Subject: Robot for picking cherry tomatoes

We supply growers of high-wire cherry tomatoes, who can't find enough pickers. We want a battery robot that runs on the heating pipes between the rows and picks single ripe fruit, 20 to 35 mm across, without marking them. We expect to sell 30 a year.

The pipes are 51 mm across at 550 mm centres. At the row's end there is a concrete path, where one person pushes the robot to the next row. Falls reach 2 %. Doors and rows pass a machine 1.05 m wide, 1.45 m long and 2.45 m high. Keep it under 135 kg with its battery.

Ripe fruit hangs 0.9 to 1.5 m above the pipes and up to 0.8 m from the middle of the aisle, on both sides. The robot should gather 1.5 kg before it has to empty into a crate on board. Growers use the 520 x 365 x 200 mm harvest crate, filled to 15 kg, and lift it out by hand. Along the row we need 0.45 m/s. One charge must last an 8-hour shift; the growers' chargers give 24 V.

People work in the same house and there will be no fences. Moving parts must have stopped before anybody can reach them, with distances to ISO 13855, and there must be a stop button at each end. If power fails, nothing may drop or spill. The air is warm and damp, condensation drips from the roof, and the machine gets juice on it and is wiped with wet cloths.

We'd like to try other picking tools later, so please end the machine in a standard robot flange, ISO 9409-1-31.5-4-M5.

We aim at EUR 40,000 to build one, and EUR 15,000 for all tooling together. We understand that you have machining, sheet-metal, welding, paint and electronics shops, and regular suppliers for castings, forgings, mouldings, formed and printed plastics, extrusions, rubber, springs and gears.

# The design

## What the greenhouse asks

Two grounds matter: pipes 550 apart, and flat concrete. On the pipes the worst case is the picking tool stretched out sideways with 1.5 kg in it. On the path it is a full crate on a 2 % fall: (125 + 16.5) kg x 9.81 x 0.02 = 28 N. I take 125 kg as the estimated mass.

The fruit band is 0.6 m high and 1.6 m wide, so the tool needs a long upright stroke and a long level reach. At about 15 g a fruit, 1.5 kg is 100 fruits.

## Choices that shape the machine

| Choice | Taken | Alternative | Why it loses |
|---|---|---|---|
| Picking | Two upright belts draw the fruit off into a hopper below | Gripper that carries each fruit to the crate | 100 trips in place of one |
| Reach | Lift with two level links and a wrist | Six-axis arm | Its stretched shoulder would hold about 46 N·m against gravity; a level one holds none |
| Lift drive | Ball screw, 20 mm lead | Toothed belt on a 40 mm pulley | 136 N x 0.02 m = 2.7 N·m, so it needs a gearbox; the screw needs about 0.5 N·m |
| Path | Rollers for the pipes, free castors for the concrete | Driven, steered wheels | More drives and cost, though the brief allows pushing |
| Guarding | Four laser scanners | Bumper | The hopper's lip reaches 954 mm from the shoulder, far outside any bumper |
| Large covers | Vacuum-formed | Injection-moulded | One mould for a pod 1.25 m long would use up the tooling money |

The 46 N·m comes from estimated masses: 9.81 x (2.5 x 0.20 + 2.3 x 0.43 + 3.0 x 0.70 + 1.5 x 0.74).

## Pipes and path

Four rollers with 100 mm treads run on the pipes, and 130 mm flanges guide them. On the path, four castors hold the flanges 15 mm off the concrete. On the pipes the castors hang free.

A 200 W motor with a 30:1 gearhead drives the rear axle by chain. At 600°/s the tread runs at 0.52 m/s. The rated 15 N·m gives 300 N at the tread. Fall and 3 % rolling drag together ask about 69 N. The robot enters a row tail first, so the driven axle is first on the pipes and last off.

With the arm out sideways, its 9.3 kg tips with 9.3 x 9.81 x 0.23 = 21 N·m about the pipe. The rest, about 117 kg, holds with 117 x 9.81 x 0.275 = 316 N·m.

## Mast and lift

Carriage, links, head and load come to an estimated 13.9 kg, or 136 N. The lift is rated at 180 N. At 0.4 m/s the screw turns at 1,200 rpm; I estimate that it whirls from about 2,200. A 20 mm lead runs back under load, so the servo has a spring brake.

The stroke is 940 mm. The mast is an 80 mm aluminium extrusion in two lengths: a 730 post and a 1,270 core. The rail seats are all on the core, so they can be milled in one set-up on a common machine. Two plates join the lengths. The carriage reaches through a brushed slot in the mast's cover.

## Arm

| Axis | Need | Rated | Drive |
|---|---|---|---|
| Shoulder | 2.8 kg·m² to 120°/s in 0.4 s: 15 N·m | 15 N·m | 100 W motor, 80:1 strain-wave reducer |
| Elbow | 0.91 kg·m² to 180°/s in 0.42 s: 7 N·m | 7 N·m | 60 W motor, same reducer |
| Wrist | 0.13 kg·m² to 180°/s in 0.15 s: 2.7 N·m | 3 N·m | 30 W hollow actuator, 36:1 |

The inertias are estimates. Shoulder and elbow share housing, cap, shaft and board, which saves cost at 30 a year. The inner link is 280 mm long. The outer one has 290, for with 280 a 20 mm fruit would touch both belts only at 0.79 m. All three joints are hollow, so the arm's cables run inside as far as the head. Pins in polyurethane sleeves end the travel of shoulder and elbow.

The wrist's shaft ends in the standard's 40 mm rim, on which its seal runs too; a 42 mm seal would ask for a rim 2 mm too wide. The 5 mm locating hole takes the place of one of four screws between shaft and actuator. At 1,500 N each, the three left hold 3 x 1,500 x 0.15 x 0.015 = 10 N·m by friction; the actuator's peak is 8.

## Drawing fruit without bruising it

The mouth between the belts is 54 mm wide and narrows to 13. Each finger swings 6° about its front roller, which opens the nip to 40 for a 35 mm fruit. The spring pushes with about 9.6 N when shut, and 9.6 x 159/130 = 12 N arrives at the nip; wide open it is about 20 N. The belt motors sit inside the drums, behind lip seals.

The hopper holds 2.7 litres. Its floor falls 14° to a gate, and foam lines it. A self-locking worm servo keeps the gate shut without power.

## What thirty a year allows

| Pieces | Material | Process |
|---|---|---|
| Frame | Steel S235 | Tube sawn, plate laser-cut; welded, powder-coated |
| Bulkheads, body sides, deck, mast covers | 5052 sheet | Laser-cut and bent |
| Cheeks, crate shelf, slot strip | Stainless 304 | Laser-cut, some bent |
| Mast | 6063 | Extruded, sawn, drilled and tapped; core milled |
| Links, shoulder housing, wrist block | 6061 | Milled |
| Rail rollers, motor housings, drums, wrist housing and shaft | 6061 | Turned |
| Nose, tail, pods | ASA | Vacuum-formed with draft, trimmed |
| Collar, fingers, side frames | PA12 | Powder-printed |
| Hopper, dam | PET | Laser-cut, bent hot |

Bought: castors, bearings, guides, ball screw, motors, reducers, scanners, cameras, computer and battery.

## Power, cables and stopping

A 24 V, 80 Ah battery holds 1,920 Wh. Leaving a tenth in it gives 1,728 Wh, which is 8 hours at 216 W. I estimate a mean of 162 W; 60 Ah would give just that, with nothing to spare for the current that holds the arm's brakes open.

The lift's cables pass through an energy chain. A clip in each link gives the loose cores length to twist in.

ISO 13855 asks 1,600 x 0.38 + 1,200 - 0.4 x 85 = 1,774 mm. With the reach of 954 that makes 2,728, so the field is set to 2,800 from the shoulder; the vehicle's own travel and the scanners' measuring error have still to be added. On a stop every drive brakes; 0.3 s later the contactors open and the spring brakes close.

## Building and servicing it

The frame is welded and coated first, then gets its castors and scanners. Drivers go on the rear bulkhead. The mast is built on a bench and lowered on to the frame. Axles, motor, deck and battery follow, then the rest of the body, the arm from the shoulder outward, the head, and the covers last.

To change a belt, unplug the motor, take out the spring, slacken the draw screws and pull one pivot screw. The finger then comes out forward; with the upper draw screw out and its cap unscrewed, the belt lifts off.

## Check against the brief

The model that follows doesn't yet have the changes called for below, among them the arm's brakes, and the light barriers with their radio link.

| Target | Verdict |
|---|---|
| 51 mm pipes at 550; path | Met |
| 1.05 x 1.45 x 2.45 m | Met: 942 over the brake pedals, 1,309 over the stop buttons, 2,202 high |
| Under 135 kg | Likely: about 125 kg by estimate, though my budget was 105. The arm's brakes take from the 10 kg left; to be weighed with them |
| One person pushes, 2 % fall | Met by calculation, about 69 N; to be tested |
| Fruit 0.9 to 1.5 m up | Met: belt middles travel from 0.76 to 1.70 m above the pipes |
| 0.8 m to both sides | Met: a 20 mm fruit touches both belts at 280 + 290 + 233 = 803 mm, and the belt tips reach 0.92 m. The hopper's lip reaches 954 mm, and 1,774 + 954 = 2,728 leaves the 2,800 field just 72 mm, so the stopping time must be tested with this arm and its brakes; for the brakes' weight the torques of shoulder and elbow have to be worked out again |
| Fruit 20 to 35 mm | Met: nip 13 to 40 |
| Unmarked fruit | To be tested at the nip's 12 to 20 N; if that marks ripe fruit, the fingers need softer springs |
| 1.5 kg, then crate of 15 kg | Hopper likely: 2.7 litres at about 0.6 kg a litre is 1.6 kg, to be weighed with fruit; if it falls short, the dam must be higher. Crate met: its 32 litres take about 19 kg, and it has 34 mm free at each end for a hand |
| 0.45 m/s | Met: 0.52 |
| 8 hours at 24 V | Met by estimate: 216 W against a mean of 162 leaves 54 W, from which the current that holds the arm's brakes open has to come; to be tested |
| ISO 13855 without fences | Not shown where the crop hangs in gutters: the vehicle's travel of up to 0.15 m/s x 0.38 s = 57 mm leaves 15 of the 72 mm, and the scanners' measuring error is commonly more, so the field must be widened and the stopping time tested; missed where it stands on the floor, since the next aisles must be closed |
| Stop button at each end | Met |
| Nothing drops or spills | Met for lift (spring brake) and gate (worm); missed for the arm's joints, which have no brakes, so a swinging arm may coast to its stops and shake fruit out: to be tested. All three joints need spring brakes before any robot is released, gentle enough to keep the fruit behind the dam, yet firm enough to stop the arm within the 0.38 s; their torque has to be worked out, and so has room for the wrist's under the folded inner link, for they add weight and height to the arm |
| Damp, drips, juice | To be tested; guide rails and ball screw are bare bearing steel and need a rustproof finish first |
| Tool flange | Met: four M5 on 31.5, the 20 mm centring, the 40 mm rim and the 5 mm locating hole. The rim stands only 2 mm out of the wrist's housing, so tools should centre in the 20 |
| EUR 40,000 and 15,000 | Not costed; formed covers, shared joint parts and no injection moulds serve it, but both sums have to be worked out before release |
| 30 a year | Suits these processes |

Weak spots, all still open:

- The scanner field passes under the crop's gutters into the next aisles. Where crops stand on the floor, the field is limited to the slabs and those aisles must be closed. Light barriers across every way into them, at a distance to ISO 13855 that has to be worked out with the link's own delay, must stop the robot over a safety-rated radio link when anybody walks in, and only somebody outside who sees the aisles empty may reset them; they add cost, and work at each row. Without them no robot may be released for crops on the floor.
- The hopper's lip lies 37 mm ahead of the belts and may push into leaves. It needs a soft, rounded edge, to be tried in the crop.
- A fruit that drops at the belts' very tips lands ahead of the hopper's dam and can be lost. The dam must move forward to the lip, and the hopper's sides with it.
- Only the controller keeps the head off the body and the mast in some poses. A second check of the joints' positions, independent of it, has to be worked out before release.

design.py (build123d, millimetres) builds the pieces and their assembly, and ends with product, the parts list, where each made piece names the folder of its shop programs. Its other words: bodies: what moves as one, the first standing still; joins: how the copies of a body hold; joints: a tree, each at 0 in the pose drawn; stops: copies that meet at the end of a range; couples: gears, screws, belts and cables; rolls: how it runs on the floor; springs: their two ends; cables: drawn only; order: each copy with the way it comes from, and how far; show: about six seconds of the product at work; along: threaded on before the wire is fixed; bends: pressed aside as the other moves; carries: the load of its use; yearly: how many are made in a year; spec: the ratings, loads, sizes and flows of such a product; drives: what moves each axis; tools: tool points with their payload; unit: two parts of one bought reducer or screw. Part 1 of 6:

FILE: design.py
"""Cherry-tomato harvesting robot for greenhouse pipe rails: vehicle, lift, two-link arm and twin-belt head.

x runs across the rails, y along them from the nose, z up from the underside of the castors.
Single pieces are drawn about the datum of their group: vehicle, joint module, link or head.
"""

import functools
import math

from build123d import *


UP, DOWN, RIGHT, LEFT, BACK, FRONT = (0, 0, 1), (0, 0, -1), (1, 0, 0), (-1, 0, 0), (0, 1, 0), (0, -1, 0)
SIDES = (1, -1)
CUT = Mode.SUBTRACT


def sin(degrees):
    return math.sin(math.radians(degrees))


def cos(degrees):
    return math.cos(math.radians(degrees))


def tan(degrees):
    return math.tan(math.radians(degrees))


def spot(x, y, z, way=UP):
    """Where a screw's head bears; way points from the work to the head."""
    return Plane((x, y, z), z_dir=way).location


def circle_of(count, diameter, z, way=UP, start=0, x=0, y=0):
    """Places on a bolt circle about an upright axis."""
    return [spot(x + diameter / 2 * cos(start + 360 * k / count), y + diameter / 2 * sin(start + 360 * k / count), z, way) for k in range(count)]


def within(frames, places):
    return [frame * place for frame in frames for place in places]


def under(places, grip):
    return [place * Pos(0, 0, -grip) for place in places]


def behind(places, grip):
    """Places of the nuts that these screws reach after passing grip."""
    return [place * Rot(180, 0, 0) for place in under(places, grip)]


# ---------------------------------------------------------------- threads and stock
PITCH = {2: 0.4, 2.5: 0.45, 3: 0.5, 4: 0.7, 5: 0.8, 6: 1, 8: 1.25, 10: 1.5}
TAP_DRILL = {2: 1.6, 2.5: 2.05, 3: 2.5, 4: 3.3, 5: 4.2, 6: 5, 8: 6.8, 10: 8.5}
CLEARANCE = {2: 2.4, 2.5: 2.9, 3: 3.4, 4: 4.5, 5: 5.5, 6: 6.6, 8: 9, 10: 11}
CLINCH_HOLE = {3: 4.2, 4: 5.4, 5: 6.4}
DRILL_POINT = 140
LEAD_IN, PRESS, DOWEL_PRESS, SLIP = 0.4, 0.01, 0.02, 0.02  # chamfer at each seat; interference of bearing rings and of dowels; play of a ring that slides in
GAUGE_20, GAUGE_18, GAUGE_16, GAUGE_14, GAUGE_11 = 0.91, 1.21, 1.52, 1.9, 3.04
PLATE_5, PLATE_6, PLATE_10 = 4.76, 6.35, 9.53
BEND_R = 2
EDGE_BREAK = 0.25  # of the cut edges that a hand meets, on pieces that are too long to tumble
PRINT_WALL = 2.5
FOAM_T, FOAM_GAP = 3, 2  # foam is cut 3 thick and squeezed by a third

# ---------------------------------------------------------------- outer sizes
WIDTH, BODY_HALF, SKIRT_Z, RIM_Z = 880, 210, 110, 700
LENGTH = 1300
TURNED_ROUND = Pos(0, LENGTH, 0) * Rot(0, 0, 180)
ENDS = [Pos(), TURNED_ROUND]
SHELL, TRIM_GAP = 2.8, 0.4  # wall of the formed covers; seam at their trimmed edges

# ---------------------------------------------------------------- welded frame
TUBE, TUBE_WALL, TUBE_R = 38.1, 2.1, 3
CASTOR_X, CASTOR_D, CASTOR_W, CASTOR_H = 381, 80, 56, 108
FRAME_Z = CASTOR_H + PLATE_6
FRAME_MID, FRAME_TOP = FRAME_Z + TUBE / 2, FRAME_Z + TUBE
CROSS_Y, BEAM_Y, RAIL_X = 240, 862, 185
RAIL_LEN, BEAM_LEN, RAIL_OUT = LENGTH - 2 * CROSS_Y - TUBE, 2 * RAIL_X - TUBE, RAIL_X + TUBE / 2
DRAIN, DRAIN_D = [spot(0, 0, -TUBE / 2, DOWN)], 5.5  # vents each tube for welding
POD_DRAFT = 3
POD_SCREW_X = WIDTH / 2 - (FRAME_MID - SKIRT_Z) * tan(POD_DRAFT)
CROSS_HALF = POD_SCREW_X - (SHELL + PLATE_5) / cos(POD_DRAFT)
CORNERS = [(side, y) for y in (CROSS_Y, LENGTH - CROSS_Y) for side in SIDES]
END_CAPS = [Plane((side * CROSS_HALF, y, FRAME_MID), x_dir=BACK, z_dir=(side * cos(POD_DRAFT), 0, sin(POD_DRAFT))).location for side, y in CORNERS]
POD_SCREWS = [cap * Pos(0, 0, PLATE_5 + SHELL) for cap in END_CAPS]
CASTORS = [Pos(side * CASTOR_X, y, CASTOR_H) * Rot(0, 0, 90 - 90 * side) for side, y in CORNERS]
CASTOR_PLATE, CASTOR_HEAD, CASTOR_TRAIL = 3, 15, 25
FORKS = [Pos(castor.position) for castor in CASTORS]
CASTOR_SCREWS = [spot(30 * i, 45 * j, PLATE_6) for i in SIDES for j in SIDES]
PEDAL_PIVOT, PEDAL_T, PEDAL_HALF, PEDAL_LEN, PEDAL_SWING = Pos(35, 0, -7), 3, 9, 55, 12  # the pedals don't swivel, and stand 30 out from under the pods
PEDALS = within(CASTORS[2:], [PEDAL_PIVOT])  # each locks wheel and swivel of a rear castor
APRON_TOP, MAST_PLATE_TOP = FRAME_TOP + GAUGE_11, FRAME_TOP + PLATE_5
APRON_HALF, APRON_FRONT = 196, 100
SCANNER_W, SCANNER_H, SCANNER_BASE = 80, 95, 55  # it hangs head down and scans 67 below its base: 25 under the skirt, 55 over the pipes
SCANNER = Pos(0, APRON_FRONT + SCANNER_W / 2, FRAME_TOP)
SCANNER_SCREWS = [spot(30 * side, y, GAUGE_11) for side in SIDES for y in (-30, 0)]
FLANK_SCANNER_X = 370  # under the middle of each pod: it sees what castors and rollers hide from the ends
FLANK_SCANNERS = within(ENDS, [Pos(FLANK_SCANNER_X, LENGTH / 2, FRAME_TOP) * Rot(0, 0, 90)])
FLANK_SCANNER_SCREWS = under(SCANNER_SCREWS, GAUGE_11 - GAUGE_16)

# ---------------------------------------------------------------- running gear
RAIL_GAUGE = 550  # centres of the 51 mm heating pipes
AXLE_D, AXLE_HALF = 19.05, 318
FLANGE_D, TREAD_D, TYRE_T, TYRE_W, TYRE_BOND = 130, 100, 5, 66, 0.1
FLANGE_CLEAR = 15  # on the path the castors hold the flanges so far off the concrete
AXLE_Z, AXLE_YS = FLANGE_D / 2 + FLANGE_CLEAR, (340, 960)
AXLES = [Pos(0, y, AXLE_Z) for y in AXLE_YS]
ACROSS = [Plane((0, 0, 0), x_dir=UP, z_dir=(side, 0, 0)).location for side in SIDES]  # z outward, x toward the key
ROLLER_X, ROLLER_W, TYRE_FROM = 224, 94, 26
ROLLERS = within(AXLES, [way * Pos(0, 0, ROLLER_X) for way in ACROSS])
KEY, KEY_LEN, KEY_SEAT, KEYWAY_TO = 4.76, 25, 2.7, 11.7  # 3/16 inch square key
KEY_TOP = AXLE_D / 2 - KEY_SEAT + KEY
ROLLER_KEY_Z = 14
ROLLER_SET_SCREW = spot(KEY_TOP + 10, 0, ROLLER_KEY_Z - 6, RIGHT)
HANGERS = within(AXLES, [way * Pos(0, 0, RAIL_OUT) for way in ACROSS])
BEARING_FOOT, BEARING_INSET = 11, 2
AXLE_SPACER_D, AXLE_SPACER_WALL, AXLE_SPACER_LEN = 25.4, 3, ROLLER_X - RAIL_OUT + BEARING_INSET
BEARING_SCREWS = [spot(0, 45 * side, -BEARING_FOOT, DOWN) for side in SIDES]  # UCFL204: 90 centres
COLLAR_SET_SCREW = spot(-AXLE_D / 2 - 6, 0, -29, LEFT)
CHAIN_PITCH, SPROCKET_TEETH, SPROCKET_X = 9.525, 18, 104  # 06B-1 roller chain
SPROCKET_PCD = CHAIN_PITCH / sin(180 / SPROCKET_TEETH)
SPROCKET_HUB, SPROCKET_W = 20, 5.3
MOTOR_Y, MOTOR_X = AXLE_YS[1] - 18 * CHAIN_PITCH, 88
TRAVEL_MOTOR = Pos(MOTOR_X, MOTOR_Y, AXLE_Z) * ACROSS[0]
GEARHEAD_SCREWS = [spot(25 * i, 25 * j, PLATE_6) for i in SIDES for j in SIDES]
GUARD_Z, GUARD_SCREWS = 34, [spot(MOTOR_X, MOTOR_Y + 46, z, LEFT) for z in (47, 60)]
SHROUD_X, SHROUD_Y0, SHROUD_Y1 = 149, 742, 1007
TRAVEL_SHAFT = Pos(0, MOTOR_Y, AXLE_Z) * Rot(180, 0, 0)
SPROCKETS = [shaft * Pos(SPROCKET_X, 0, 0) * ACROSS[0] for shaft in (AXLES[1], TRAVEL_SHAFT)]
SPROCKET_SET_SCREW = spot(KEY_TOP + 8, 0, 10, RIGHT)
KEY_XS = (ROLLER_X + ROLLER_KEY_Z, -ROLLER_X - ROLLER_KEY_Z, SPROCKET_X + KEY_LEN / 2)

# ---------------------------------------------------------------- battery
BATTERY_W, BATTERY_L, BATTERY_H, TRAY_Z = 175, 320, 290, 62
BATTERY = Pos(0, 560, TRAY_Z)
CLAMP_SCREWS = [spot(BATTERY_W / 2 + 18, 80 * side, GAUGE_16) for side in SIDES]
CLAMP_W, CLAMPS = 200, [Rot(0, 0, angle) for angle in (0, 180)]

# ---------------------------------------------------------------- body
NOSE_DEPTH, TAIL_Y, WELL_Y = 175, 972, 765
TAIL_DEPTH = LENGTH - TAIL_Y
RIM_T, RIM_DEPTH = 10, 54
FAIRING_TOP, FAIRING_HALF, FAIRING_DRAFT, CROWN_R = RIM_Z - RIM_T, BODY_HALF + 1, 1, 1000
KNEE_Z, KNEE_BLEND = 280, 80  # where the upright nose starts to lean back
CORNER_LOW, CORNER_HIGH, CORNER_FROM, CORNER_TO = 9, 35, 250, 450
NOSE_LEAN = math.degrees(math.atan((NOSE_DEPTH - RIM_DEPTH) / (FAIRING_TOP - KNEE_Z)))
LUG_ANGLE, LUG_Z = 10.7, 165
LUG_SCREWS = [spot(side * CROWN_R * sin(LUG_ANGLE), CROWN_R * (1 - cos(LUG_ANGLE)), LUG_Z, (side * sin(LUG_ANGLE), -cos(LUG_ANGLE), 0)) for side in SIDES]
BULKHEADS = [Pos(0, NOSE_DEPTH, 0), TURNED_ROUND * Pos(0, TAIL_DEPTH, 0)]  # y = 0 is the face toward the fairing
TAB_ZS, TAB_Y = (400, 560), -16
TAB_SCREWS = [spot(side * (FAIRING_HALF + TAB_Y * tan(FAIRING_DRAFT)), TAB_Y, z, (side * cos(FAIRING_DRAFT), -sin(FAIRING_DRAFT), 0)) for side in SIDES for z in TAB_ZS]
RIM_SCREWS = [spot(x, -13, RIM_Z - 3) for x in (-110, 0, 110)]
SIDE_SCREWS = [spot(side * 195, 0, z, FRONT) for side in SIDES for z in (190, 480, 660)]
FOOT_XS = (-145, -55, 55, 145)
FRONT_FOOT_SCREWS = [spot(x, -15, APRON_TOP + GAUGE_14) for x in FOOT_XS]
TAIL_FOOT_SCREWS = [spot(x, -15, MAST_PLATE_TOP + GAUGE_14) for x in FOOT_XS]
WELL_FOOT_SCREWS = [spot(x, WELL_Y - 14, MAST_PLATE_TOP + GAUGE_16) for x in FOOT_XS]
DECK_SCREWS = [spot(side * 165, TAIL_Y, 676, BACK) for side in SIDES]
WELL_FROM, SIDE_TO = NOSE_DEPTH + GAUGE_14, TAIL_Y - GAUGE_14
SIDE_LEN, SHOULDER_R, OPENING_HALF = SIDE_TO - WELL_FROM, 6, 188
SIDE_PANELS = [Pos(0, (WELL_FROM + SIDE_TO) / 2, 0) * Rot(0, 0, angle) for angle in (0, 180)]
SHELF_Z, SHELF_HALF = 420, 178
SHELF_SCREWS = [spot(x, y, SHELF_Z + 14, way) for y, way in ((WELL_FROM + GAUGE_20, BACK), (WELL_Y - GAUGE_20, FRONT)) for x in (-130, 130)]
CRATE_W, CRATE_L, CRATE_H, CRATE_RIM, CRATE_TAPER = 365, 520, 200, 8, 12  # Japanese harvest container; the shallow one
CRATE = Pos(0, (WELL_FROM + WELL_Y) / 2, SHELF_Z)
CRATE_STOPS = [CRATE * Rot(0, 0, angle) * Pos(0, CRATE_L / 2 - CRATE_RIM - CRATE_TAPER, 0) for angle in (0, 180)]
GROMMET_D, HARNESS_X, HARNESS_Z = 40, 125, 255
MOTOR_PORT = spot(-132, MOTOR_Y + 14, MAST_PLATE_TOP)

# Pods: the roof in section from the body outward, and the swept front in plan.
POD_IN = FAIRING_HALF + 0.5
POD_ROOF = [(190, 318), (270, 308), (385, 274), (470, 221)]
POD_FRONT_IN, POD_FRONT_OUT, POD_CORNER_R, POD_EDGE_R = 24, 88, 40, 16
POD_FALLS_FROM, POD_FALL_Z = 990, -100  # the roof curves down about this line at the rear
POD_SLOPE = math.degrees(math.atan2(POD_ROOF[0][1] - POD_ROOF[1][1], POD_ROOF[1][0] - POD_ROOF[0][0]))
LEDGE_LEN, LEDGE_SCREWS = 700, [spot(BODY_HALF + GAUGE_16, y, 295, RIGHT) for y in (-300, 0, 300)]

# Controls
RECESS_Z, RECESS_W, RECESS_H, RECESS_FLOOR, RECESS_PLAY = 159, 164, 54, 14, 0.3
CONTROL_XS = {"lamp": -59, "button": -33, "key": 3, "stop": 42}
CONTROL_HOLES = {"lamp": 8.2, "button": 22.3, "key": 16.2, "stop": 22.3}  # IEC 60947-5-1 panel holes
CONTROLS = {name: spot(x, RECESS_FLOOR, RECESS_Z, FRONT) for name, x in CONTROL_XS.items()}
STOP_RING_T = 0.6
DISPLAY_W, DISPLAY_H, DISPLAY_T, DISPLAY_Z, SADDLE_T, DISPLAY_COVER_T, MAGNET_T = 308, 194, 8, 517, 2.5, 3, 1
DISPLAY = Pos(0, (DISPLAY_Z - KNEE_Z) * tan(NOSE_LEAN), DISPLAY_Z) * Rot(90 - NOSE_LEAN, 0, 0)
DISPLAY_SCREWS = [spot(0, 50 * side, -SHELL, DOWN) for side in SIDES]
FOLD_YS = (23, -33)
DISPLAY_LEAD_D, DISPLAY_PORT_D = 4, 14

# ---------------------------------------------------------------- electrics
# Width, height, depth and places (x, z) of the units on the two bulkheads.
NOSE_UNITS = {"Computer": (180, 130, 62, [(0, 320)]), "Router": (84, 74, 26, [(145, 340)])}
TAIL_UNITS = {
    "Servo driver": (110, 70, 40, [(95, 495), (-35, 495)]),
    "Converter": (44, 70, 34, [(-130, 495)]),
    "Safety relay": (67.5, 100, 85, [(14, 375)]),
    "Brake relay": (28, 50, 45, [(-18, 262)]),
    "Contactor": (45, 60, 60, [(-45, 375), (-110, 375)]),
    "Fuse holder": (30, 56, 30, [(-55, 270)]),
    "Terminal block": (60, 44, 40, [(35, 262)]),
    "Shunt regulator": (80, 40, 60, [(110, 312)]),
}
UNIT_FOOT, BOARD_T = 3, 1.6
MOTION_BOARD_SIZE, MOTION_BOARD_HOLES = (100, 76), [(45 * i, 33 * j) for i in SIDES for j in SIDES]
PEG_HOLE = 3  # for the pegs of the power sockets
STANDOFF_H, PLUG_H = 10, 5.5  # the cables are drawn into the sockets to this height, without their plugs
MOTION_PLUGS = {"drive supply": (-40.5, 12), "arm": (-40.5, -12), "stop": (44, -14), "slow": (44, 6),
                **{name: (13 * k - 32.5, 32) for k, name in enumerate(("supply", "travel", "lift", "computer", "front lamp", "rear lamp"))},
                **{name: (13 * k - 32.5, -32) for k, name in enumerate(("low limit", "high limit", "crate", "front rail", "rear rail", "key"))}}
MOTION_BOARD = Pos(100, GAUGE_14 - STANDOFF_H, 385) * Rot(90, 0, 0)
MOTION_BOARD_SCREWS = [MOTION_BOARD * Pos(x, y, BOARD_T) for x, y in MOTION_BOARD_HOLES]
HOOD_HALF, HOOD_Z0, HOOD_Z1, HOOD_DEPTH = 165, 205, 555, 100
HOOD_SCREWS = [spot(x, -FOAM_GAP - GAUGE_16, z, FRONT) for x in (-120, 120) for z in (HOOD_Z0 - 15, HOOD_Z1 + 15)]
HOOD_PORT = spot(0, -55, HOOD_Z0, DOWN)
ROOF_HALF, ROOF_Z, ROOF_FOOT, ROOF_LEN, ROOF_FALL = 196, 450, 22, 78, 10
ROOF_SCREWS = [spot(x, GAUGE_14, ROOF_Z + ROOF_FOOT / 2, BACK) for x in (-160, 0, 160)]
HOOD_SPACERS = within(BULKHEADS[1:], under(HOOD_SCREWS, GAUGE_16)) + within(BULKHEADS[:1], under(ROOF_SCREWS, GAUGE_14))
SENSOR_L, SENSOR_W, SENSOR_T = 60, 18, 12
SENSOR_SCREWS = [spot(x, 0, SENSOR_T) for x in (0, -20)]


def unit_places(units, name):
    return [Pos(x, 0, z) * Rot(90, 0, 0) for x, z in units[name][3]]


def unit_screws(units, name):
    """Two screws through the unit's foot, at opposite corners."""
    width, height = units[name][:2]
    return [spot(side * (width / 2 - 8), side * (height / 2 - 8), UNIT_FOOT) for side in SIDES]


def panel_screws(units):
    return [place for name in units for place in within(unit_places(units, name), unit_screws(units, name))]


# ---------------------------------------------------------------- mast and lift
MAST_Y, MAST_HALF, MAST_R, SLOT_HALF, SLOT_Z0, SLOT_Z1 = 790, 67.5, 6, 27.5, 1035, 2128
CORE, CORE_WALL, CORE_Y, PORT, RIB_X, RIB_T = 80, 3, 926, 31, 20, 10
POST_LEN, CORE_LEN = 730, 1270  # post and core are two lengths of one extrusion, so that the core fits the mill
SPLICE_Z, SPLICE_THREAD = MAST_PLATE_TOP + POST_LEN, 17
CORE_FRONT, CORE_BACK, CORE_TOP = CORE_Y - CORE / 2, CORE_Y + CORE / 2, SPLICE_Z + CORE_LEN
SPLICES = [Plane((side * CORE / 2, CORE_Y, SPLICE_Z), x_dir=(0, side, 0), z_dir=(side, 0, 0)).location for side in SIDES]
POST_SPLICE_SCREWS, CORE_SPLICE_SCREWS = ([spot(PORT * side, end * reach, PLATE_5) for reach in (20, 60) for side in SIDES] for end in (-1, 1))
# Two lands run down the extrusion's front. On the core they are milled flat in one set-up, as the seats of both rails and of the screw mount
LAND_HALF, LAND_STOCK, LAND_PROUD = 8, 1.5, 0.5
LAND_FRONT = CORE_FRONT - LAND_STOCK
TOP_PLATE_T, CAP_H = 19, 26
MAST_TOP = CORE_TOP + TOP_PLATE_T
STRIP_T, STRIP_HALF = GAUGE_20, 16
STRIP_BACK = MAST_Y + GAUGE_18 + STRIP_T
BRUSH_ROOT, BRUSH_BACK, BRISTLE_LEN, BRISTLE_T, BRUSH_OVER = 10, (4, 5.5), 20, 1.5, 20
PORTS = [(PORT * i, CORE_Y + PORT * j) for i in SIDES for j in SIDES]
CORE_FOOT_SCREWS = [spot(x, y, FRAME_TOP, DOWN) for x, y in PORTS]
CORE_TOP_SCREWS = [spot(x, y, MAST_TOP) for x, y in PORTS]
GUSSET_H = 260
GUSSET_SCREWS = [spot(RIB_X * side, LAND_FRONT - GAUGE_11, z, FRONT) for side in SIDES for z in (220, 390)]
COVER_TOP_SCREWS = [spot(10 * side, MAST_Y, 2168, FRONT) for side in SIDES]
COVER_LOW_SCREWS = [spot(10 * side, MAST_Y, 732, FRONT) for side in SIDES]
COVER_BACK_SCREWS = [spot(RIB_X * side, CORE_BACK + GAUGE_18, z, BACK) for side in SIDES for z in (760, 1200, 1650, 2100)]
HANDLE_ZS, HANDLE_D, HANDLE_OUT, HANDLE_FOOT, HANDLE_Y = (910, 1160), 20, 55, 6, CORE_BACK + GAUGE_18  # on the mast's back
HANDLE_SCREWS = [spot(RIB_X * side, HANDLE_Y + HANDLE_FOOT, z, BACK) for side in SIDES for z in HANDLE_ZS]
BRACKET_Z = 716
BRACKET_SCREWS = [spot(RIB_X * side, LAND_FRONT - GAUGE_14, BRACKET_Z - 14, FRONT) for side in SIDES]
CAP_SCREWS = [spot(side * x, y, MAST_TOP + 4) for side in SIDES for x, y in ((28, 830), (14, CORE_Y))]

# Guide, screw and servo
GUIDE, GUIDE_Z0, GUIDE_LEN, GUIDE_PITCH, GUIDE_HOLES = 15, 975, 1170, 60, 20  # HGR15 rail, M4 at 60
# The right rail is set against a row of pins, reamed in the lands' set-up with the rails' threads and the mount's dowel holes; the left rail's screws are drawn up as the carriage runs along it.
GUIDE_PIN, GUIDE_PIN_LEN, GUIDE_PIN_PROUD = 3, 10, 3
GUIDE_PINS = [spot(RIB_X - (GUIDE + GUIDE_PIN) / 2, CORE_FRONT, GUIDE_Z0 + 45 + 6 * GUIDE_PITCH * k, FRONT) for k in range(4)]
GUIDES = [Pos(RIB_X * side, CORE_FRONT, GUIDE_Z0) for side in SIDES]
GUIDE_GRIP = 9.7  # the rail under a screw's head
GUIDE_SCREWS = [spot(0, -GUIDE_GRIP, 15 + GUIDE_PITCH * k, FRONT) for k in range(GUIDE_HOLES)]
SCREW_Y, SCREW_D, SCREW_LEAD = 823, 16, 20
MOUNT_Z0, MOUNT_Z1, MOUNT_HALF, MOUNT_BACK = 870, 965, 32, 14
MOUNT_SCREWS = [spot(RIB_X * side, CORE_FRONT - MOUNT_BACK, z, FRONT) for side in SIDES for z in (898, 934)]
DOWEL_D, DOWEL_LEN = 6, 16
MOUNT_DOWELS = [spot(RIB_X * side, CORE_FRONT, 916, FRONT) for side in SIDES]
SERVO_FLANGE, SUPPORT_FLANGE = 7, 10
SERVO_SCREWS = circle_of(4, 70, MOUNT_Z0 - SERVO_FLANGE, DOWN, 45, y=SCREW_Y)  # 60 mm servo flange, 50 pilot
SUPPORT_SCREWS = circle_of(4, 44, MOUNT_Z1 + SUPPORT_FLANGE, UP, 45, y=SCREW_Y)  # FK12 support unit, 36 pilot
COUPLING_Z, COUPLING_LEN = MOUNT_Z0 + 16, 41
COUPLING_SCREWS = [spot(10.5, -4, COUPLING_Z + z, FRONT) for z in (5, COUPLING_LEN - 5)]
BUFFERS = [spot(25 * side, 852, z, way) for z, way in ((MOUNT_Z1, UP), (CORE_TOP, DOWN)) for side in SIDES]
LIFT_RANGE = (-280, 660)
CARRIAGE_Z, CARRIAGE_HALF, CARRIAGE_T, BLOCK_H, BLOCK_Z = 1367, 38, 10, 28, 70
CARRIAGE_BACK = CORE_FRONT - BLOCK_H
CARRIAGE_FRONT = CARRIAGE_BACK - CARRIAGE_T
BLOCKS = [Pos(RIB_X * side, CORE_FRONT, CARRIAGE_Z + BLOCK_Z * level) for side in SIDES for level in SIDES]
BLOCK_GRIP = 5.5
BLOCK_SCREWS = [spot(13 * i, -BLOCK_H - BLOCK_GRIP, 13 * j, FRONT) for i in SIDES for j in SIDES]  # HGH15CA: M4 at 26 x 26
NECK_HALF, NECK_H, NUT_FLANGE = 21.5, 90, 10
NECK_Z0, NECK_Z1 = CARRIAGE_Z - NECK_H / 2, CARRIAGE_Z + NECK_H / 2
NUT_BLOCK_SCREWS = [spot(14 * side, CARRIAGE_BACK, CARRIAGE_Z + 20 * level, BACK) for side in SIDES for level in SIDES]
NUT_BLOCK_DOWELS = [spot(14 * side, CARRIAGE_FRONT + 6, CARRIAGE_Z - 6, BACK) for side in SIDES]
NUT_SCREWS = circle_of(4, 38, NECK_Z1 + NUT_FLANGE, UP, 45, y=SCREW_Y)  # DIN 69051 nut flange
CHEEK_NUT_HOLES = [(SCREW_Y + 16.5 * i, CARRIAGE_Z + z) for i in SIDES for z in (7, -34)]
CHEEK_NUT_DOWELS = [(SCREW_Y - 18.5, CARRIAGE_Z + 21 * level) for level in SIDES]
CHEEK_YS, CHEEK_ZS = (760, 778), (1330, 1346, 1362)
CHEEK_ARM_DOWELS = list(zip(CHEEK_YS, CHEEK_ZS[::2]))  # at opposite corners of the pattern
CHEEK_ARM_HOLES = [(y, z) for y in CHEEK_YS for z in CHEEK_ZS if (y, z) not in CHEEK_ARM_DOWELS]
CHEEK_COLLAR_HOLES, CHEEK_DUCT_HOLES = ([(y, z) for y in CHEEK_YS] for z in (1378, NECK_Z1 - 8))
CHEEK_X = NECK_HALF + PLATE_5
ARM_CABLE_D, TRUNK_D = 5.5, 5
DUCT_W, DUCT_H, DUCT_WALL, DUCT_TAB, DUCT_Y0, DUCT_Y1 = 6, ARM_CABLE_D + TRUNK_D, 1.2, 3, 772, 805
DUCT_X = CHEEK_X - DUCT_WALL - DUCT_W / 2
DUCT_TOP = NECK_Z1 + DUCT_H + 8
CHAIN_X, CHAIN_END_W, CHAIN_END_H = 54, 24, 40
CHAIN_ENDS = [Pos(CORE / 2, 928, 1580), Pos(CARRIAGE_HALF, CARRIAGE_FRONT + CARRIAGE_T / 2, CARRIAGE_Z + 10)]
CHAIN_END_SCREWS = [spot(4, 0, 9 * level, RIGHT) for level in SIDES]
LIMIT_SENSORS = [Plane((-CORE / 2, 908, z), x_dir=FRONT, z_dir=LEFT).location for z in (CARRIAGE_Z + LIFT_RANGE[0] - 102, CARRIAGE_Z + LIFT_RANGE[1] + 102)]  # they see the blocks' flanks
CABLE_CLIPS = [Pos(side * CORE / 2, CORE_Y + 30, z) * Rot(0, 0, 90 - 90 * side) for side in SIDES for z in (520, 790, 1400)]
PAD_SENSOR = Plane((RAIL_GAUGE / 2 - CASTOR_X + 30, 0, 0), x_dir=LEFT, z_dir=DOWN).location
CRATE_SENSOR = Plane((0, WELL_Y, SHELF_Z + 60), x_dir=RIGHT, z_dir=FRONT).location

# ---------------------------------------------------------------- arm
SHOULDER_Y, INNER_LEN, OUTER_LEN = 710, 280, 290  # so that the belts grip a 20 mm fruit 0.8 m from the aisle's middle
SHOULDER_ANGLE, ELBOW_ANGLE, WRIST_ANGLE = 70, -105, -30  # from straight ahead and from the link before
SHOULDER_SWING, ELBOW_SWING, WRIST_SWING = 110, 160, 170
INNER = Pos(0, SHOULDER_Y, 0) * Rot(0, 0, SHOULDER_ANGLE - 90)
OUTER = INNER * Pos(INNER_LEN, 0, 0) * Rot(0, 0, ELBOW_ANGLE)
HEAD = OUTER * Pos(OUTER_LEN, 0, 0) * Rot(0, 0, WRIST_ANGLE)
INNER_Z0, BEAM_TOP, BARREL_TOP, BARREL_R, BEAM_HALF = 1228, 1270, 1294, 48, 43
LINK_COVER_HALF, LINK_COVER_FROM, LINK_COVER_Z0, LINK_COVER_Z1, LINK_SKIRT_Z = 46, 27, 1245, 1290, 1216
OUTER_Z0, OUTER_Z1, ELBOW_R, WRIST_R, OUTER_EDGE_R = 1158, 1214, 47, 39, 5
OUTER_WALL, OUTER_TAPER = 3.5, math.degrees(math.asin((ELBOW_R - WRIST_R) / OUTER_LEN))
FLANK_SCREW = Rot(0, 0, -OUTER_TAPER) * Plane((23, ELBOW_R, 1178), x_dir=RIGHT, z_dir=BACK).location  # holds the coupler of the head camera's lead
COUPLER_LEN, COUPLER_AXIS = 22, OUTER_WALL + 8
WRIST_Z0, HEAD_TOP = 1126, 1124
LINK_COVER_SCREWS = [spot(x, side * LINK_COVER_HALF, 1252, (0, side, 0)) for x in (70, 250) for side in SIDES]
BEAM_WALL, BARREL_LID_SCREWS = 7, circle_of(4, 88, INNER_Z0 - GAUGE_14, DOWN, 45)
CHANNEL_LID_SCREWS = [spot(62 + 40 * k, side * (BEAM_HALF - BEAM_WALL / 2), BEAM_TOP + GAUGE_14) for k in range(4) for side in SIDES]
OUTER_LID_HOLES = [(x, side * y) for x, y in ((-30, 30), (50, 41), (135, 38.6), (OUTER_LEN - 60, 36.2)) for side in SIDES]
OUTER_LID_SCREWS = [spot(x, y, OUTER_Z0 - GAUGE_14, DOWN) for x, y in OUTER_LID_HOLES]
ELBOW_WALL, ELBOW_WALL_TOP = 3, LINK_COVER_Z0 + 10  # round the elbow's motor the link's wall goes up behind the cover's edge
ELBOW_SEAL_D, ELBOW_SEAL_H, ELBOW_SEAL_Z = 88, 4, OUTER_Z1 - 4.5  # wipes the reducer and closes the outer link's recess

# Joint module of shoulder and elbow, heights from the reducer's output face
RECESS_DEPTH, RECESS_D, WEB_T, FLOOR_T = 14, 82, 7, 8
REDUCER_D, REDUCER_H, OUTPUT_D, REDUCER_RATIO = 80, 22, 62, 80
MOTOR_D, MOTOR_FLANGE_Z, MOTOR_TOP, MOTOR_CAP_TOP, SPACER_H = 62, 28, 50, 57, 5
STATOR_D, STATOR_Z, ROTOR_SEAT, SHAFT_D, CABLE_TUBE_D, CABLE_BORE, CABLE_TUBE_TOP, SPIGOT_D = 50, 31, 19.5, 17, 13, 10.5, 72, 20
WAVE_BORE, WAVE_Z0, WAVE_Z1 = 16, 7, 15
ROTOR_BEARING_ZS = (23, MOTOR_TOP)
JOINT_BOARD_Z, JOINT_BOARD_D, JOINT_BOARD_BORE = MOTOR_CAP_TOP + SPACER_H, 74, 15
# The encoder rings have poles 1.5 wide, whose field has died away 3 from their faces: each chip reads its own ring only.
ENCODER_D, ENCODER_CHIP_R, ENCODER_CHIP_H, ENCODER_GAP, ENCODER_HUB_D, ENCODER_HUB_H = 34.5, 13.5, 0.9, 0.4, 25, 4.8
ROTOR_RING_TOP, OUTPUT_RING_Z = JOINT_BOARD_Z - ENCODER_CHIP_H - ENCODER_GAP, JOINT_BOARD_Z + BOARD_T + ENCODER_CHIP_H + ENCODER_GAP
ENCODER_SET_SCREW = Rot(0, 0, 65) * spot(CABLE_TUBE_D / 2 + 6, 0, CABLE_TUBE_TOP - ENCODER_HUB_H / 2, RIGHT)
JOINT_PLUGS = {"in": (-25.5, 6), "out": (-25.5, -7.5), "right lamp": (-4, -32), "left lamp": (4, -32), "motor": (0, 31)}
BUS_MOUTH, BUS_PLUG_LEN, BUS_Z = -35, 13, JOINT_BOARD_Z + BOARD_T + 4  # the bus sockets lie flat, 11 high with their plugs, and open toward -x
# The three phase leads leave the cap near its rim, turn outward, away from the encoder ring, and come round the board's edge to a latched Micro-Fit 3.0 plug.
PHASE_D, PHASE_PITCH, PHASE_PLUG_H, PHASE_EXIT_R, PHASE_EXIT = 1.3, 3, 17.6, 23.5, Rot(0, 0, 112)
BUSH_BORE, BUSH_D, BUSH_LEN = 3, 6.5, 7
SHOULDER_FACE, ELBOW_FACE = BARREL_TOP - RECESS_DEPTH, OUTER_Z1 - RECESS_DEPTH
MODULES = [Pos(0, SHOULDER_Y, SHOULDER_FACE) * Rot(0, 0, 180), INNER * Pos(INNER_LEN, 0, ELBOW_FACE)]  # the fixed parts
WEEP_D, WEEP_DEPTH, WEEP_RISE = 3, 8, 1
ELBOW_WEEPS = [Rot(0, 0, angle) * spot(ELBOW_R, 0, ELBOW_FACE + WEEP_RISE, RIGHT) for angle in (180, 255)]  # they drain the floor of the outer link's recess
SHOULDER_WEEPS = [Rot(0, 0, angle) * spot(BARREL_R, 0, SHOULDER_FACE + WEEP_RISE, RIGHT) for angle in (105, 180)]  # and these the inner link's, on to which the collar drips
OUTPUTS = [INNER * Pos(0, 0, SHOULDER_FACE), OUTER * Pos(0, 0, ELBOW_FACE)]  # the parts that turn
CASE_SCREWS = circle_of(8, 72, MOTOR_FLANGE_Z + FLOOR_T, UP, 22.5)
OUTPUT_SCREWS = circle_of(6, 54, -WEB_T, DOWN, 30)
OUTPUT_DOWEL = spot(-27, 0, -5)
MOTOR_CAP_SCREWS = circle_of(4, 56, JOINT_BOARD_Z + BOARD_T, UP, 45)

# End stops: hardened pins in polyurethane sleeves, which take the energy of the loaded arm at full speed
ELBOW_PIN, ELBOW_PIN_LEN, ELBOW_SLEEVE, ELBOW_SLEEVE_LEN, ELBOW_STOP_R = 8, 28, 16, 12, 55  # the two sleeves meet at 163 degrees either way
INNER_STOP, OUTER_STOP = spot(INNER_LEN - ELBOW_STOP_R, 0, INNER_Z0, DOWN), spot(ELBOW_STOP_R, 0, OUTER_Z1)
SHOULDER_PIN, SHOULDER_PIN_LEN, SHOULDER_SLEEVE, SHOULDER_SLEEVE_LEN = 10, 55, 20, 30
HOUSING_Z0, STOP_X, STOP_ANGLE = BARREL_TOP + 2, 11, SHOULDER_SWING + 1.5  # the link's flanks meet them at this angle
STOP_Y = (LINK_COVER_HALF + SHOULDER_SLEEVE / 2 - STOP_X * cos(STOP_ANGLE)) / sin(STOP_ANGLE)
SHOULDER_STOPS = [spot(side * STOP_X, STOP_Y, HOUSING_Z0, DOWN) for side in SIDES]
ANVIL_END, ANVIL_TOP = BARREL_R + 1, LINK_COVER_Z1 - 8  # solid metal behind the cover where they strike
LINK_CLIPS = [INNER * Pos(130, 0, INNER_Z0 + 3) * Rot(0, -90, 0), OUTER * Pos(150, 0, OUTER_Z1 - 3) * Rot(0, 90, 0)]

# Wrist
WRIST_SEAL = (40, 50, 4)  # lip seal G 40 x 50 x 4, on the flange's 40 mm rim
WRIST_BEARING, WRIST_BEARING_Z = (40, 52, 7), WRIST_Z0 + WRIST_SEAL[2] + 1  # two 6808 thin-section bearings
WRIST_OUTPUT_Z, WRIST_FLANGE_Z, WRIST_OUTPUT_D = WRIST_BEARING_Z + 2 * WRIST_BEARING[2], OUTER_Z0 - 6, 43.5
WRIST_SCREWS = circle_of(6, 65, WRIST_Z0 + 10, DOWN, 30)
WRIST_SHAFT_SCREWS = circle_of(4, 30, WRIST_OUTPUT_Z - 15, DOWN, 45)[1:]  # the flange's locating hole takes the first one's place
BLOCK_ROOF = 8
FLANGE_SCREWS = circle_of(4, 31.5, HEAD_TOP - BLOCK_ROOF, DOWN)  # bolt circle and 20 H7 centring of ISO 9409-1-31.5-4-M5
FLANGE_DOWEL = circle_of(1, 31.5, HEAD_TOP - 5, UP, 45)[0]
BLOCK_STOP, HOUSING_STOP = spot(30, 0, WRIST_Z0 - 8.3), spot(-30, 0, HEAD_TOP + 0.3)  # they meet at 174 degrees
WRIST = OUTER * Pos(OUTER_LEN, 0, 0)

# ---------------------------------------------------------------- head: x forward from the wrist axis
BLOCK_HALF, BLOCK_REAR, BLOCK_FRONT, BLOCK_Z0, BLOCK_EDGE_R, LID_H = 42, -58, 85, 1050, 8, 8
LID_Z = BLOCK_Z0 - LID_H
BLOCK_LID_SCREWS = [spot(x, y, LID_Z + 4, DOWN) for x, y in ((-50, 0), (78, 35), (78, -35))]
BLOCK_ROUND = Pos(BLOCK_REAR + BLOCK_HALF - 0.5, 0, 0)  # the middle of its round back
VENT = Pos(0, 0.5, 0) * BLOCK_ROUND * Rot(0, 0, 128) * spot(BLOCK_HALF - 0.5, 0, 1078, RIGHT)
LEAD_OUTLET = Pos(0, -0.5, 0) * BLOCK_ROUND * Rot(0, 0, -145) * spot(BLOCK_HALF - 0.5, 0, 1068, RIGHT)
HEAD_HALF, PLATE_X0, PLATE_X1, PLATE_Z0, PLATE_Z1 = 54, 28, 328, 1020, 1114
PLATE_IN, HOPPER_T, FRAME_IN, FRAME_X0 = HEAD_HALF - GAUGE_14, 2, 46, 45
PLATE_HOLES = [(x, z) for x in (49.5, 290) for z in (1106, 1028)]
FRAME_HOLES = [(52, 1082), (66, 1104), (66, 1062)]
FRAME_SEAT = BLOCK_HALF + 5.5
NOSE_X, NOSE_Y, FINGER_LEN, FINGER_TOE = 338, 35, 130, 6
FINGER_SWING = FINGER_TOE  # the nip opens from 13 to 40
NOSE_ROLLER_D, DRUM_D, DRUM_BORE, BELT_T, PIN_D = 14, 28, 23, 1, 5
FINGER_Z0, ROLLER_Z0, ROLLER_Z1, FINGER_Z1 = 1024.5, 1030, 1106.5, 1113.5
FINGER_NOSE_R, FINGER_END_R = 7.5, FRAME_IN - NOSE_Y
FINGERS = [HEAD * Pos(NOSE_X, side * NOSE_Y, 0) * Rot(0, 0, 180 + side * FINGER_TOE) for side in SIDES]
DRUMS = [finger * Pos(FINGER_LEN, 0, 0) for finger in FINGERS]
FINGER_SCREWS = [spot(x, 0, FINGER_Z1 - 3.2) for x in (30, 95)]
# Each drum runs between two bearings: its journal in a block in the lower bar, its mouth on the stub from which the motor hangs. A draw screw at each moves it 2 either way,
# to tension the belt to 40 N and make it track
TAKE_UP, SLIDE_PLAY = 2, 0.2
PICK_BEARING, DRUM_BEARING, DRUM_SEAL = (PIN_D, 11, 5), (15, 24, 5), (18, 24, 3)  # 685, 6802 and lip seal G 18 x 24 x 3
DRUM_BEARING_TOP = ROLLER_Z1 - DRUM_SEAL[2] - 0.5
DRUM_BEARING_Z = DRUM_BEARING_TOP - DRUM_BEARING[2]
PICK_MOTOR_Z1, PICK_MOTOR_LEN, PICK_SHAFT_LEN = DRUM_BEARING_Z - 0.5, 57, 8
PICK_MOTOR_Z0 = PICK_MOTOR_Z1 - PICK_MOTOR_LEN
DRUM_FLOOR, DRUM_HUB_Z, CROWN_LEN = PICK_MOTOR_Z0 - 0.5, PICK_MOTOR_Z0 - PICK_SHAFT_LEN - 0.3, 12
DRUM_SET_SCREW, DRUM_WEEP = spot(0, 2.5 + 8, DRUM_FLOOR - 4, BACK), spot(0, -9.5, DRUM_FLOOR)
BAR_TOP, BAR_END, FINGER_CAP_Z = ROLLER_Z0 - 0.5, FINGER_LEN + 22, ROLLER_Z1 + 0.5
SLIDER_HALF, SLIDER_REAR, SLIDER_WING = 7, 15, 1.5
TONGUE_HALF, TONGUE_LEN, TONGUE_Z, STUB_GRIP, STUB_LEAD_D = 5, 24, FINGER_CAP_Z + 1, 7.5, 4
PICK_MOTOR_SCREWS, STUB_LEAD = [spot(0, 5 * side, PICK_MOTOR_Z1 + STUB_GRIP) for side in SIDES], spot(-4.5, 0, FINGER_Z1)
BED_GAP, BED_WALL, BED_ENDS, BED_CELLS = 0.2, 2, (5.5, FINGER_LEN - 11.5), ((11, 25), (35, 61), (63, 90), (100, 111))
LUG_AT, LUG_HALF, CAP_TAIL_HALF = FINGER_LEN + 29, 2.5, 4
CAP_END, LOW_DRAW_Z, HIGH_DRAW_Z = LUG_AT + 6, (FINGER_Z0 + BAR_TOP) / 2, FINGER_Z1 - 3
LOW_DRAW_SCREW, HIGH_DRAW_SCREW = spot(BAR_END, 0, LOW_DRAW_Z, RIGHT), spot(CAP_END, 0, HIGH_DRAW_Z, RIGHT)
SLIDER_THREAD, STUB_THREAD = ([spot(SLIDER_REAR, 0, LOW_DRAW_Z, RIGHT)], 2.5, 7), ([spot(TONGUE_LEN / 2, 0, HIGH_DRAW_Z, RIGHT)], 3, 9.5)  # place, size, depth
SOCKET_D, BLOCK_WALL, MOTOR_SOCKETS = 8, 6, [spot(BLOCK_FRONT, 14 * side, 1105, RIGHT) for side in SIDES]  # M8 connectors to IEC 61076-2-104, at which a finger is unplugged
SPRING_Z, SPRING_D, SPRING_WIRE, SPRING_FREE = 1100.5, 12, 0.9, 54
PIN_HOLE = PIN_D + 0.25  # the pins slide into the nylon
TOE_Z0, TOE_INSERT, NOSE_PIN_LEN, NOSE_PIN_HEAD = PLATE_Z0 - 4, 6, 95, 8  # a shoulder screw, which comes out for a change of belt
NOSE_PINS = [spot(NOSE_X, side * NOSE_Y, TOE_Z0 + TOE_INSERT) for side in SIDES]
SPRING_X = NOSE_X - LUG_AT * cos(FINGER_TOE) - LUG_HALF * sin(FINGER_TOE)
SPRING_Y = NOSE_Y - LUG_AT * sin(FINGER_TOE) + LUG_HALF * cos(FINGER_TOE)
SPRING_LEN = PLATE_IN - SPRING_Y
HOPPER_HEEL, HOPPER_SLOPE, HOPPER_FLOOR_LEN, HOPPER_FRONT, HOPPER_TOP, HOPPER_R = (42, 822), 14, 352, 342, 1035, 4
LINING_T = 3
DAM_X, DAM_Z0, DAM_Z1 = HOPPER_FRONT - 3, 903, 960  # the hopper holds 2.7 litres behind it
HOPPER_FLOOR = Plane((HOPPER_HEEL[0], 0, HOPPER_HEEL[1]), x_dir=(cos(HOPPER_SLOPE), 0, sin(HOPPER_SLOPE)), z_dir=(-sin(HOPPER_SLOPE), 0, cos(HOPPER_SLOPE)))
GATE_X, GATE_Z, GATE_SWING, GATE_LEAN, GATE_H, GATE_T = 56, 1007, 70, 3.5, 160, 3
GATE = Plane((HOPPER_HEEL[0], 0, HOPPER_HEEL[1] + 3.5), x_dir=BACK, z_dir=(cos(GATE_LEAN), 0, sin(GATE_LEAN)))
GATE_SCREWS = [GATE.location * spot(12 * side, GATE_H - 10, 0, DOWN) for side in SIDES]
GATE_STOP_D, GATE_STOP_LEN = 8, 7
GATE_STOP_SCREWS = [spot(at.X, side * PLATE_IN, at.Z, (0, side, 0)) for at in [GATE.from_local_coords((0, 67.5, GATE_T + GATE_STOP_D / 2))] for side in SIDES]
HORN_Y, YOKE_ARM = 20, 3.2
HORN_SCREWS = [spot(GATE_X + 7 * i, side * (HORN_Y + YOKE_ARM), GATE_Z, (0, side, 0)) for side in SIDES for i in SIDES]
GATE_SERVO_SCREWS = [spot(GATE_X + 8 * i, 11 * j, LID_Z + 3) for i in SIDES for j in SIDES]
HEAD_CAMERA_W, HEAD_CAMERA_T, HEAD_CAMERA_TILT = 42, 23, 25  # under the drums, it looks up into the mouth
HEAD_CAMERA = Plane((194, 0, 975), x_dir=BACK, z_dir=(cos(HEAD_CAMERA_TILT), 0, sin(HEAD_CAMERA_TILT)))
HEAD_CAMERA_SCREWS = [spot(10 * side, 0, -4, DOWN) for side in SIDES]

VISOR_LEN, VISOR_LIP = 30, 2  # the drip edge lies 7 beyond the foot of the glass, and 33 degrees off the camera's axis
BRIDGE_X0, BRIDGE_X1, BRIDGE_IN, BRIDGE_HALF, BRIDGE_PAD = 146, 178, 37, 49, 5
BRIDGE_SCREWS = [[spot(x, side * (BRIDGE_IN + 5), PLATE_Z0 - BRIDGE_PAD, DOWN) for x in (BRIDGE_X0 + 6, BRIDGE_X1 - 6)] for side in SIDES]
HEAD_BOARD_SIZE, HEAD_BOARD_HOLES = (80, 58), [(35 * i, 24 * j) for i in SIDES for j in SIDES]
HEAD_PLUGS = {"in": (-6, 0), "left belt": (20, 14), "right belt": (20, -14), "gate": (32, 0)}
HEAD_BOARD = Pos(4, 0, BLOCK_Z0 + 2)
HEAD_BOARD_SCREWS = [HEAD_BOARD * Pos(x, y, BOARD_T) for x, y in HEAD_BOARD_HOLES]

# ---------------------------------------------------------------- collar
# Height, half width, front and rear y, front and rear corner radius.
COLLAR_LOW, COLLAR_HIGH = (1320, 96, 648, 850, 80, 18), (1460, 131, 620, 865, 108, 40)
COLLAR_GAP = 3
POCKET_X, POCKET_Y, ROW_CAMERA_Z, ROW_LAMP_Z = 84, 742, 1430, 1406
ROW_CAMERAS, ROW_LAMPS = ([Plane((side * POCKET_X, POCKET_Y, z), x_dir=BACK, z_dir=(side, 0, 0)).location for side in SIDES] for z in (ROW_CAMERA_Z, ROW_LAMP_Z))
ROW_SCREWS = [spot(22.5 * side, 0, -3, DOWN) for side in SIDES]
COLLAR_SEAT = CHEEK_X + 3.5
HUB, HUB_H = Pos(0, 769, CHEEK_ZS[-1] + 8), 16
HUB_SCREWS = [spot(15 * side, 0, HUB_H) for side in SIDES]


def across(x, holes, side):
    """Screws that go in along x, at these (y, z)."""
    return [spot(side * x, y, z, (side, 0, 0)) for y, z in holes]


def sideways(y, holes, side):
    """Screws that go in along y, at these (x, z)."""
    return [spot(x, side * y, z, (0, side, 0)) for x, z in holes]


# ================================================================ features
def block(x0, x1, y0, y1, z0, z1, mode=Mode.ADD):
    with Locations(((x0 + x1) / 2, (y0 + y1) / 2, (z0 + z1) / 2)):
        Box(abs(x1 - x0), abs(y1 - y0), abs(z1 - z0), mode=mode)


def disc(diameter, z0, z1, x=0, y=0, mode=Mode.ADD):
    with Locations((x, y, (z0 + z1) / 2)):
        Cylinder(diameter / 2, abs(z1 - z0), mode=mode)


def drill(places, diameter, depth, start=0, mode=CUT):
    """Plain holes from start to start + depth under each place."""
    with Locations(*under(places, start + depth / 2)):
        Cylinder(diameter / 2, depth, mode=mode)


def blind(places, diameter, depth, start=0):
    """Drilled holes that end in the drill's point."""
    point = diameter / 2 / tan(DRILL_POINT / 2)
    drill(places, diameter, depth, start)
    with Locations(*behind(places, start + depth + point / 2)):
        Cone(diameter / 2, 0, point, mode=CUT)


def tap(places, size, depth, start=0):
    """Blind threads, drilled three pitches deeper than they are tapped."""
    blind(places, TAP_DRILL[size], depth + 3 * PITCH[size], start)
    drill(places, size, depth, start)


def seat(places, diameter, depth, start=0):
    """Bores with a lead-in at the mouth."""
    drill(places, diameter, depth, start)
    with Locations(*under(places, start + LEAD_IN / 2)):
        Cone(diameter / 2, diameter / 2 + LEAD_IN, LEAD_IN, mode=CUT)


def chamfered(profile):
    """(radius, z) corners of a profile of (diameter, z) or (diameter, z, chamfer)."""
    corners = [Vector(row[0] / 2, row[1]) for row in profile]
    out = []
    for k, (row, corner) in enumerate(zip(profile, corners)):
        neighbours = (corners[k - 1], corners[(k + 1) % len(corners)])
        out += [corner + (other - corner).normalized() * row[2] for other in neighbours] if len(row) > 2 else [corner]
    return [(point.X, point.Y) for point in out]


def shape(corners):
    """A face in XY through (x, y) or (x, y, corner radius)."""
    face = Face(Wire.make_polygon([row[:2] for row in corners]))
    for row in corners:
        if len(row) > 2:
            face = face.fillet_2d(row[2], [face.vertices().sort_by_distance(row[:2])[0]])
    return face if face.normal_at().Z > 0 else -face


def turned(profile, mode=Mode.ADD):
    revolve(Plane.XZ * shape(chamfered(profile)), Axis.Z, mode=mode)


def ring(bore, outside, z0, z1):
    turned([(bore, z0), (outside, z0), (outside, z1), (bore, z1)])


def panel(plane, corners, thickness, mode=Mode.ADD):
    """A flat piece of that outline, on the plane's upper side."""
    extrude(plane * (corners if isinstance(corners, Face) else shape(corners)), thickness, dir=plane.z_dir, mode=mode)


def level(z):
    return Plane.XY.offset(z)


def oblong(x0, x1, y0, y1, radius=None):
    return [(x, y, radius) if radius else (x, y) for x, y in ((x0, y0), (x1, y0), (x1, y1), (x0, y1))]


def both_sides(corners):
    """An outline that is symmetric about x = 0, from its right half."""
    return corners + [(-row[0], *row[1:]) for row in reversed(corners)]


def lozenge(r0, r1, length):
    """Two circles, length apart along x, and the tangents between them."""
    lean = math.degrees(math.asin((r0 - r1) / length))
    (ax, ay), (bx, by) = (r0 * sin(lean), r0 * cos(lean)), (length + r1 * sin(lean), r1 * cos(lean))
    return Face(Wire([Edge.make_three_point_arc((ax, ay), (-r0, 0), (ax, -ay)), Edge.make_line((ax, -ay), (bx, -by)),
                      Edge.make_three_point_arc((bx, -by), (length + r1, 0), (bx, by)), Edge.make_line((bx, by), (ax, ay))]))


def bend(plane, middle, heading, width, angle, thickness, radius=BEND_R):
    """Bends the edge of a panel that faces heading (degrees in its plane); a positive angle goes to its upper side.
    Gives the plane of the flange: y leads away from the bend, x = 0 is the bend's middle."""
    out = plane.x_dir * cos(heading) + plane.y_dir * sin(heading)
    edge = Plane(plane.from_local_coords(middle), x_dir=out.cross(plane.z_dir), z_dir=plane.z_dir)
    axis = Axis(edge.origin + edge.z_dir * (thickness + radius if angle > 0 else -radius), edge.x_dir * (1 if angle > 0 else -1))
    section = Face(Wire.make_polygon([edge.from_local_coords((x, 0, z)) for x, z in oblong(-width / 2, width / 2, 0, thickness)]))
    revolve(section, axis, abs(angle))
    origin, normal = ((point - axis.position).rotate(Axis((0, 0, 0), axis.direction), abs(angle)) for point in (edge.origin, edge.origin + edge.z_dir))
    return Plane(axis.position + origin, x_dir=edge.x_dir, z_dir=normal - origin)


def flange(plane, middle, heading, width, angle, length, thickness, radius=BEND_R, corner=3):
    """A bend and a straight flange of that flat length; corner=None leaves its end square for a further bend."""
    leg = bend(plane, middle, heading, width, angle, thickness, radius)
    end = (length, corner) if corner else (length,)
    panel(leg, [(-width / 2, 0), (width / 2, 0), (width / 2, *end), (-width / 2, *end)], thickness)
    return leg


def break_edges(part, thickness, size):
    """Breaks the edges of a sheet's outline and windows on both its faces; size 0 leaves them as the laser does."""
    if size:
        cut = {edge for face in part.faces() if 2 * face.area < thickness * face.outer_wire().length for edge in face.edges()}
        skin = [edge for face in part.faces() if 2 * face.area > thickness * face.outer_wire().length for edge in face.edges()]
        chamfer([edge for edge in skin if edge in cut and not edge.is_closed], size)


def top_edges(part):
    return part.faces().filter_by(Plane.XY).sort_by(Axis.Z)[-1].outer_wire().edges()


def mirrored(piece, plane):
    with BuildPart() as part:
        add(piece)
        mirror(about=plane, mode=Mode.REPLACE)
    return part.part


# ================================================================ welded frame
def square_tube(length):
    with BuildSketch(Plane.YZ) as section:
        RectangleRounded(TUBE, TUBE, TUBE_R)
        RectangleRounded(TUBE - 2 * TUBE_WALL, TUBE - 2 * TUBE_WALL, TUBE_R - TUBE_WALL, mode=CUT)
    extrude(section.sketch, length / 2, both=True)
    drill(DRAIN, DRAIN_D, TUBE_WALL)


def make_cross_member():
    with BuildPart() as part:
        square_tube(2 * CROSS_HALF + TUBE)
        for side in SIDES:  # the ends lean with the pods' walls
            split(bisect_by=Plane((side * CROSS_HALF, 0, 0), z_dir=(side * cos(POD_DRAFT), 0, sin(POD_DRAFT))), keep=Keep.BOTTOM)
    return part.part


def make_frame_rail():
    with BuildPart() as part:
        square_tube(RAIL_LEN)
    return part.part


def make_mast_beam():
    with BuildPart() as part:
        square_tube(BEAM_LEN)
    return part.part


def make_end_cap():
    with BuildPart() as part:
        panel(Plane.XY, oblong(-18, 18, -18, 18, 3), PLATE_5)
        drill([spot(0, 0, PLATE_5)], 5, PLATE_5)
    return part.part


def make_castor_pad():
    with BuildPart() as part:
        panel(Plane.XY, [(44, -58, 6), (44, 58, 6), (-44, 58, 6), (-54, 25, 6), (-112, 25, 6), (-112, -25, 6), (-54, -25, 6), (-44, -58, 6)], PLATE_6)
        drill(CASTOR_SCREWS, CLEARANCE[8], PLATE_6)
        drill(within([PAD_SENSOR], SENSOR_SCREWS), 3, PLATE_6, SENSOR_T)
    return part.part


def make_hanger():
    """Carries a flange bearing; the axle comes in from below."""
    with BuildPart() as part:
        panel(Plane.XY, [(64, -40, 5), (64, 40, 5), (16, 62, 5), (-18, 62, 8), (-18, -62, 8), (16, -62, 5)], PLATE_10)
        panel(Plane.XY, oblong(-40, 14, -14, 14, 13), PLATE_10, CUT)
        drill(BEARING_SCREWS, 10, PLATE_10, BEARING_FOOT)
    return part.part


def make_mast_plate():
    with BuildPart() as part:
        panel(level(FRAME_TOP), oblong(-APRON_HALF, APRON_HALF, WELL_Y - 30, TAIL_Y + 40, 8), PLATE_5)
        drill([MOTOR_PORT], GROMMET_D, PLATE_5)
        drill(CORE_FOOT_SCREWS, CLEARANCE[8], PLATE_5)
        drill(WELL_FOOT_SCREWS, 5, PLATE_5, GAUGE_16)
        drill(within(BULKHEADS[1:], TAIL_FOOT_SCREWS), 5, PLATE_5, GAUGE_14)
    return part.part


def make_gusset():
    """A channel that stands before the mast core."""
    half, radius = CORE / 2 - 4, 3
    web = Plane((0, LAND_FRONT, MAST_PLATE_TOP), x_dir=RIGHT, z_dir=FRONT)
    with BuildPart() as part:
        panel(web, oblong(-half, half, 0, GUSSET_H), GAUGE_11)
        for side in SIDES:
            wing = bend(web, (side * half, GUSSET_H / 2), 90 - 90 * side, GUSSET_H, 90, GAUGE_11, radius)
            foot = side * GUSSET_H / 2
            panel(wing, [(foot, 0), (foot, 62, 3), (0.8 * foot, 62, 5), (-foot, 16, 5), (-foot, 0)], GAUGE_11)
        drill(GUSSET_SCREWS, CLEARANCE[6], GAUGE_11)
    return part.part
